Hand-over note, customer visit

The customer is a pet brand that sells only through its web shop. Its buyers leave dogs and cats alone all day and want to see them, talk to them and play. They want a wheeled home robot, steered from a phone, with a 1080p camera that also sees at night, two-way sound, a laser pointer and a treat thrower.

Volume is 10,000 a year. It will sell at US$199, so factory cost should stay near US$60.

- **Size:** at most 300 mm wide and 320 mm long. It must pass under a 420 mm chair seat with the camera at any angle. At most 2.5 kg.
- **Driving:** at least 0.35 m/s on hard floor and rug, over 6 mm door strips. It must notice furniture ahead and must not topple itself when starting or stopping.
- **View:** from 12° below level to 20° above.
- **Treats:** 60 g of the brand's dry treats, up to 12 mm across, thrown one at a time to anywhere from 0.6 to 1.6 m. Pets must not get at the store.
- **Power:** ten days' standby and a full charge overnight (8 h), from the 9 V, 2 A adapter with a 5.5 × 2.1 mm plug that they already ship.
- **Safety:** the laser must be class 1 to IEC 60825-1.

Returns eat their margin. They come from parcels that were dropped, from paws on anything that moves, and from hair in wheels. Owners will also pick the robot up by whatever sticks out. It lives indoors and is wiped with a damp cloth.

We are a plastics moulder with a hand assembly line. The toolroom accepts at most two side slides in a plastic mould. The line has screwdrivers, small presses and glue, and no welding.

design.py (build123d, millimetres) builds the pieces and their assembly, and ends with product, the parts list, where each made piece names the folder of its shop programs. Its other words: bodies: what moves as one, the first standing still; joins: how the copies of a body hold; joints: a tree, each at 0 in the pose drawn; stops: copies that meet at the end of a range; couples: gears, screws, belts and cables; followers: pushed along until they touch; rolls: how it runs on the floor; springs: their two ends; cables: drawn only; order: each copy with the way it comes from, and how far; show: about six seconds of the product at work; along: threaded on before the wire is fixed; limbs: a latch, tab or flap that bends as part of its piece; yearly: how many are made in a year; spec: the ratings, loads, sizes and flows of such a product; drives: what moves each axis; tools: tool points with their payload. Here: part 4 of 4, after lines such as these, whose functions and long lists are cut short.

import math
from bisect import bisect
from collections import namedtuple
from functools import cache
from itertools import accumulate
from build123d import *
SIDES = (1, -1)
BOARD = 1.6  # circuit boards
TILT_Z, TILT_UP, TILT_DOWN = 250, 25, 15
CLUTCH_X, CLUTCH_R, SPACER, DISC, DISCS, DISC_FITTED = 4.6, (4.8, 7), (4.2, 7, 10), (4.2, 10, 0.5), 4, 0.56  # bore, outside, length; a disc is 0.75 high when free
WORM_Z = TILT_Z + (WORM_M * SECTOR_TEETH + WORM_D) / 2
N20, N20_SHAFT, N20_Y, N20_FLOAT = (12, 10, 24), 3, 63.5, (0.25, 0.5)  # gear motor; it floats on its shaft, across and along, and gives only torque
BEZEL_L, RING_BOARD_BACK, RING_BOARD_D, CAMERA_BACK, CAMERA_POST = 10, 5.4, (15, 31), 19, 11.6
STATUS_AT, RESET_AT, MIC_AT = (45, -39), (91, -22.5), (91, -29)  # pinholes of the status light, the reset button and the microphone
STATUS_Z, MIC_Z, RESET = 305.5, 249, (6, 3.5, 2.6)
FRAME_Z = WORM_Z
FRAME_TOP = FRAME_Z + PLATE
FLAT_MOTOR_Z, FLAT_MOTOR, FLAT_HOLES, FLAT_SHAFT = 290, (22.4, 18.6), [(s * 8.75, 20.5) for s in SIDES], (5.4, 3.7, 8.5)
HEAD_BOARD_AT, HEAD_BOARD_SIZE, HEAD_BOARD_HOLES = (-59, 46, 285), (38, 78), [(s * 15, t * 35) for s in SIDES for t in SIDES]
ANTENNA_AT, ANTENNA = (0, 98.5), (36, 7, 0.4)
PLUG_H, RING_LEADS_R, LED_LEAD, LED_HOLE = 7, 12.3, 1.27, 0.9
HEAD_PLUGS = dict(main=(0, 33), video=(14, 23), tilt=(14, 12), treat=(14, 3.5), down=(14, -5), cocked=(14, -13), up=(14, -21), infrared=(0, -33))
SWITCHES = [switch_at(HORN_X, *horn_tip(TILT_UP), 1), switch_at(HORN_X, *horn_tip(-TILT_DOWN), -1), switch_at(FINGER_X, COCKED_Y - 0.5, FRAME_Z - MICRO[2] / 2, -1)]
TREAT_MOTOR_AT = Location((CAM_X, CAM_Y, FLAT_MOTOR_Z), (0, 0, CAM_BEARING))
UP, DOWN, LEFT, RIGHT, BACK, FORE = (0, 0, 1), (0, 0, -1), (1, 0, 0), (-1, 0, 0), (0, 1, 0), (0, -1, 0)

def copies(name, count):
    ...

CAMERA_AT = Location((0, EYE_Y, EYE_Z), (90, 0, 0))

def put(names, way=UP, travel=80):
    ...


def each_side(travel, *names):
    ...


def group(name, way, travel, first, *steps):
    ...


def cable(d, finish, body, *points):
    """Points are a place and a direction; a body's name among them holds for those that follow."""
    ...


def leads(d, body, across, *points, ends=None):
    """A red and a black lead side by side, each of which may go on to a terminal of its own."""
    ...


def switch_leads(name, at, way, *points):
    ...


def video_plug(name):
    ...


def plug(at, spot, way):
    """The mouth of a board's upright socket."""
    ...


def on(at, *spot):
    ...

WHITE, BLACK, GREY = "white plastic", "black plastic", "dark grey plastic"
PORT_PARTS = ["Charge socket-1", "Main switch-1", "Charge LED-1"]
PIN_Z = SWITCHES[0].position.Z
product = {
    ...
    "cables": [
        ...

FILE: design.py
        cable(3, "light grey plastic", "head", plug(HEAD_BOARD_AT, HEAD_PLUGS["video"], UP), ((-33, 74, 305), (1, 0.4, 0)), ((10, 93, 302), (1, 0.3, 0)), ((32, 97, 302), LEFT), ((43, 97, 290.1), DOWN)),
        *leads(1, "head", (0.7, 0.7, 0), plug(HEAD_BOARD_AT, HEAD_PLUGS["tilt"], UP), ((-36, 62, 300), (1, 0.5, 0)), ((-14, 86, 294), (0.6, 1, -0.3)),
               ends=[[((s * 3.5, 94, 285), DOWN), ((s * 3.5, N20_Y + N20[2] + 1.5, WORM_Z + 0.7), (0, -1, -0.5))] for s in SIDES]),
        *leads(1.2, "head", BACK, plug(HEAD_BOARD_AT, HEAD_PLUGS["treat"], UP), ((-37, 52, 300), (1, 0.3, 0)), ((0, 56, 297), LEFT), ((42, 54, 299), LEFT),
               ends=[[(on(TREAT_MOTOR_AT, s * 6, 53.5, FLAT_MOTOR[1] / 2), FORE)] for s in SIDES]),
        *switch_leads("up", SWITCHES[0], BACK, ((-38, 30, 297), (1, 0.6, 0)), ((-26, 33, FRAME_Z - 1), DOWN), ((-22, 21, PIN_Z), (1, -0.7, 0))),
        *switch_leads("down", SWITCHES[1], FORE, ((-38, 46, 303), (1, 1, 0)), ((-30, 66, FRAME_Z - 1), DOWN), ((-22, 72, PIN_Z), (1, 0.5, 0))),
        *switch_leads("cocked", SWITCHES[2], FORE, ((-37, 38, 300), (1, 0.7, 0)), ((0, 44, 293), LEFT), ((38, 43, 287), LEFT), ((46, 43, FRAME_Z + 1), DOWN)),
        *leads(0.9, "head", (0.7, 0, 0.7), plug(HEAD_BOARD_AT, HEAD_PLUGS["infrared"], UP), ((-64, 24, 304), BACK), ((-72, 48, 300), (-1, 0.3, 0)), ((-78, 20, 298), FORE), ((-70, -14, 290), (0.4, -1, -0.2)),
               ((-50, -36, 286), (1, -0.6, 0)), ((-28, -49, 287), (1, -0.4, 0)), ((-17, -58, 291), (0.4, -0.8, 0.6)), (on(CAMERA_AT, -RING_LEADS_R, 0, -RING_BOARD_BACK - BOARD), FORE)),
        cable(3, "light grey plastic", "head", (on(CAMERA_AT, 7, -3, -CAMERA_BACK - BOARD - 3.5), BACK), ((22, -45, 291), LEFT), ((56, -30, 290), (1, 1, 0)), ((72, 10, 288), BACK), ((72, 36, 296), (0, 0.5, 1)),
              ((70, 22, 309), FORE), ((74, 2, 300), (0.6, 0, -1)), ((82, 26, 290), BACK), ((62, 56, 303), (-1, 0.6, 0)), ((46, 65, 288.6), DOWN)),
        *leads(0.8, "head", (0.6, 0, 0), ((*MIC_AT, MIC_Z + 2.7), UP), ((86, -16, 266), (-0.2, 1, 0.7)), ((84, 30, 276), (0, 1, 0.2)), ((78, 72, 288), (-0.3, 1, 0.4)), ((68, 86, 297), (-1, 0.4, 0)), video_plug("microphone")),
        *(cable(0.8, finish, "head", ((RESET_AT[0] + s * 2.75, RESET_AT[1], MIC_Z + RESET[2] + 3), UP), ((88 + s * 0.6, -8, 264), (-0.1, 1, 0.5)), ((87 + s * 0.6, 30, 274), (0, 1, 0.2)),
                ((79 + s * 0.6, 66, 289), (-0.3, 1, 0.4)), ((68, 78 + s * 0.6, 297), (-1, 0.4, 0)), video_plug("reset")) for s, finish in zip(SIDES, (WHITE, BLACK))),
        *leads(0.8, "head", (1.27, 0, 0), ((*STATUS_AT, STATUS_Z - 5), DOWN), ((56, -34, 296), (1, 0.8, 0)), ((66, -8, 303), (0.1, 1, 0.2)), ((62, 30, 314), BACK), ((52, 44, 316), (-1, 0, 0)), ((46, 20, 318), FORE),
               ((52, 8, 317), LEFT), ((57, 36, 311), BACK), ((61, 66, 300), (0, 1, -0.6)), video_plug("status")),
        cable(1.1, "black plastic", "head", ((26, 88, 286.6), UP), ((21, 92, 291), (-1, 0.8, 0)), ((14, ANTENNA_AT[1], FRAME_TOP + ANTENNA[2]), DOWN)),
    ],
    "order": [
        {"put": ["Lower body-1"]},
        put("Caster washer-1", DOWN, 20), put("Caster fork-1", DOWN, 30), put("Caster pin-1", DOWN, 50), put("Caster wheel-1", DOWN, 30), put("Caster axle-1", RIGHT, 20),
        put("Speaker gasket-1"), put("Speaker-1"),
        *group("drive", UP, 100, "Chassis-1", *(put([f"Wheel motor-{k}", f"Wheel motor shaft-{k}"]) for k in (1, 2)),
               put(["Motor screw-1", "Motor screw-2"], LEFT, 15), put(["Motor screw-3", "Motor screw-4"], RIGHT, 15), put(copies("Motor clamp", 2)), put(copies("Clamp screw", 4)),
               put("Left wheel housing-1", LEFT, 30), put("Right wheel housing-1", RIGHT, 30),
               put(copies("Wheel housing screw", 8)[:4], LEFT, 15), put(copies("Wheel housing screw", 8)[4:], RIGHT, 15),
               *(step for k, way in ((1, LEFT), (2, RIGHT)) for step in group(
                   f"axle {k}", way, 50, f"Axle-{k}", put([f"Bearing outer ring-{k}", f"Bearing inner ring-{k}"], (-way[0], 0, 0), 45), put(f"Axle clip-{k}", UP, 15)))),
        put(copies("Chassis screw", 4)),
        put("Battery pad-1"), put("Battery-1"), *group("strap", UP, 80, "Battery strap-1", put("Strap liner-1", DOWN, 20)), put(copies("Strap screw", 2)),
        put("Ballast-1"), put(copies("Ballast screw", 2)), put("Main board-1"), put(copies("Main board screw", 4)),
        {"group": "port", "steps": [{"put": ["Port board-1"]}, put(PORT_PARTS)]}, {"put": ["@port"], "path": [[0, -7, 0], [0, 0, 60]]}, put(copies("Port board screw", 2)),
        put("Laser-1"), *group("sensors", UP, 80, "Sensor board-1", put(copies("Obstacle emitter", 2), UP, 10)), put(copies("Sensor board screw", 2)),
        *group("top", UP, 160, "Upper body-1", put("Front window-1", BACK, 10), put("Sensor hood-1", BACK, 20), put("Chest panel-1"), put("Neck tower-1", DOWN, 170), put(copies("Tower screw", 4), DOWN, 170),
               *group("head", UP, 60, "Neck-1", put("Sector-1"),
                      *group("clutch", RIGHT, 55, "Pivot bolt-1", *(put(copy, LEFT, 55) for copy in (*copies("Disc spring", DISCS)[::-1], "Pivot washer-2", "Tilt bush-2", "Clutch spacer-1"))),
                      *(put(copy, LEFT, 15) for copy in ("Tilt bush-1", "Pivot washer-1", "Pivot nut-1")), put("Outlet housing-1", DOWN, 100),
                      put("Barrel base-1"), *group("striker", UP, 60, "Striker-1", put("Guide rod-1", BACK, 70), put("Rubber pad-1", FORE, 20), put("Striker spring-1", BACK, 40)),
                      put("Barrel top-1"), put(copies("Barrel screw", 4)),
                      put("Head underside-1"), put("Microphone-1"), put("Reset button-1"),
                      *group("frame", UP, 80, "Head frame-1", *(put([f"Limit switch-{k}", f"Limit switch plunger-{k}"], DOWN, 40) for k in (1, 2, 3)), put("Cam gear-1", DOWN, 50), put("Rotor-1"),
                             put(["Treat motor-1", "Treat motor shaft-1"]), put(copies("Treat motor screw", 2)), put("Cam screw-1", DOWN, 20)),
                      put(copies("Housing screw", 4)), put(copies("Frame screw", 4)),
                      *group("tilt drive", UP, 40, ["Tilt motor-1", "Tilt motor shaft-1"],
                             *group("worm", FORE, 20, "Worm-1", put("Thrust washer-1", FORE, 10), put("Thrust washer-2", BACK, 10)), put("Set screw-1", UP, 10)),
                      put("Tilt cap-1"), put(copies("Cap screw", 4)),
                      put("Head board-1"), put(copies("Head board screw", 4)), put("Video module-1"), put(copies("Video screw", 4)), put("Heat spreader-1"), put("Antenna-1"),
                      *group("hopper", UP, 60, "Hopper-1", put("Wiper-1", DOWN, 30)), put(copies("Hopper screw", 2)),
                      *group("dome", UP, 140, "Dome-1",
                             *group("camera", FORE, 40, "Camera bezel-1", put("Lens glass-1", BACK, 30), *group("ring", BACK, 30, "Infrared board-1", put(copies("Infrared LED", 8), FORE, 10)),
                                    put("Light seal-1", BACK, 30), put("Camera module-1", BACK, 30), put(copies("Camera screw", 2), BACK, 20)),
                             *(put(copy, DOWN, 60) for copy in ("Status LED-1", "Lid button-1", "Button spring-1", "Lid pusher-1", "Pusher spring-1", "Latch cover-1")), put(copies("Cover screw", 2), DOWN, 60)),
                      put(copies("Dome screw", 6), DOWN), put("Lid-1"), put("Hinge pin-1", RIGHT, 60)),
               put(copies("Neck screw", 2), DOWN, 170)),
        put(copies("Body screw", 4), DOWN, 30),
        *(step for k, way in ((1, LEFT), (2, RIGHT)) for step in group(f"wheel {k}", way, 70, f"Rim-{k}", *(put(f"{name}-{k}", (-way[0], 0, 0), 70) for name in ("Tyre", "Tyre insert", "Rim back")))),
        *each_side(30, "Wheel washer"), *each_side(30, "Wheel screw"),
    ],
    "show": [
        {"move": {"roll": 250, "tilt": -TILT_DOWN}, "seconds": 1.2},
        {"move": {"tilt": TILT_UP}, "seconds": 1.7},
        {"move": {"cam": 360}, "seconds": 2.4, "steady": True},
        {"move": {"tilt": 0, "roll": 0}, "seconds": 1.2},
    ],
    "spec": {"grams": 2000, "volts": 7.4, "size": [None, None, 340]},
}
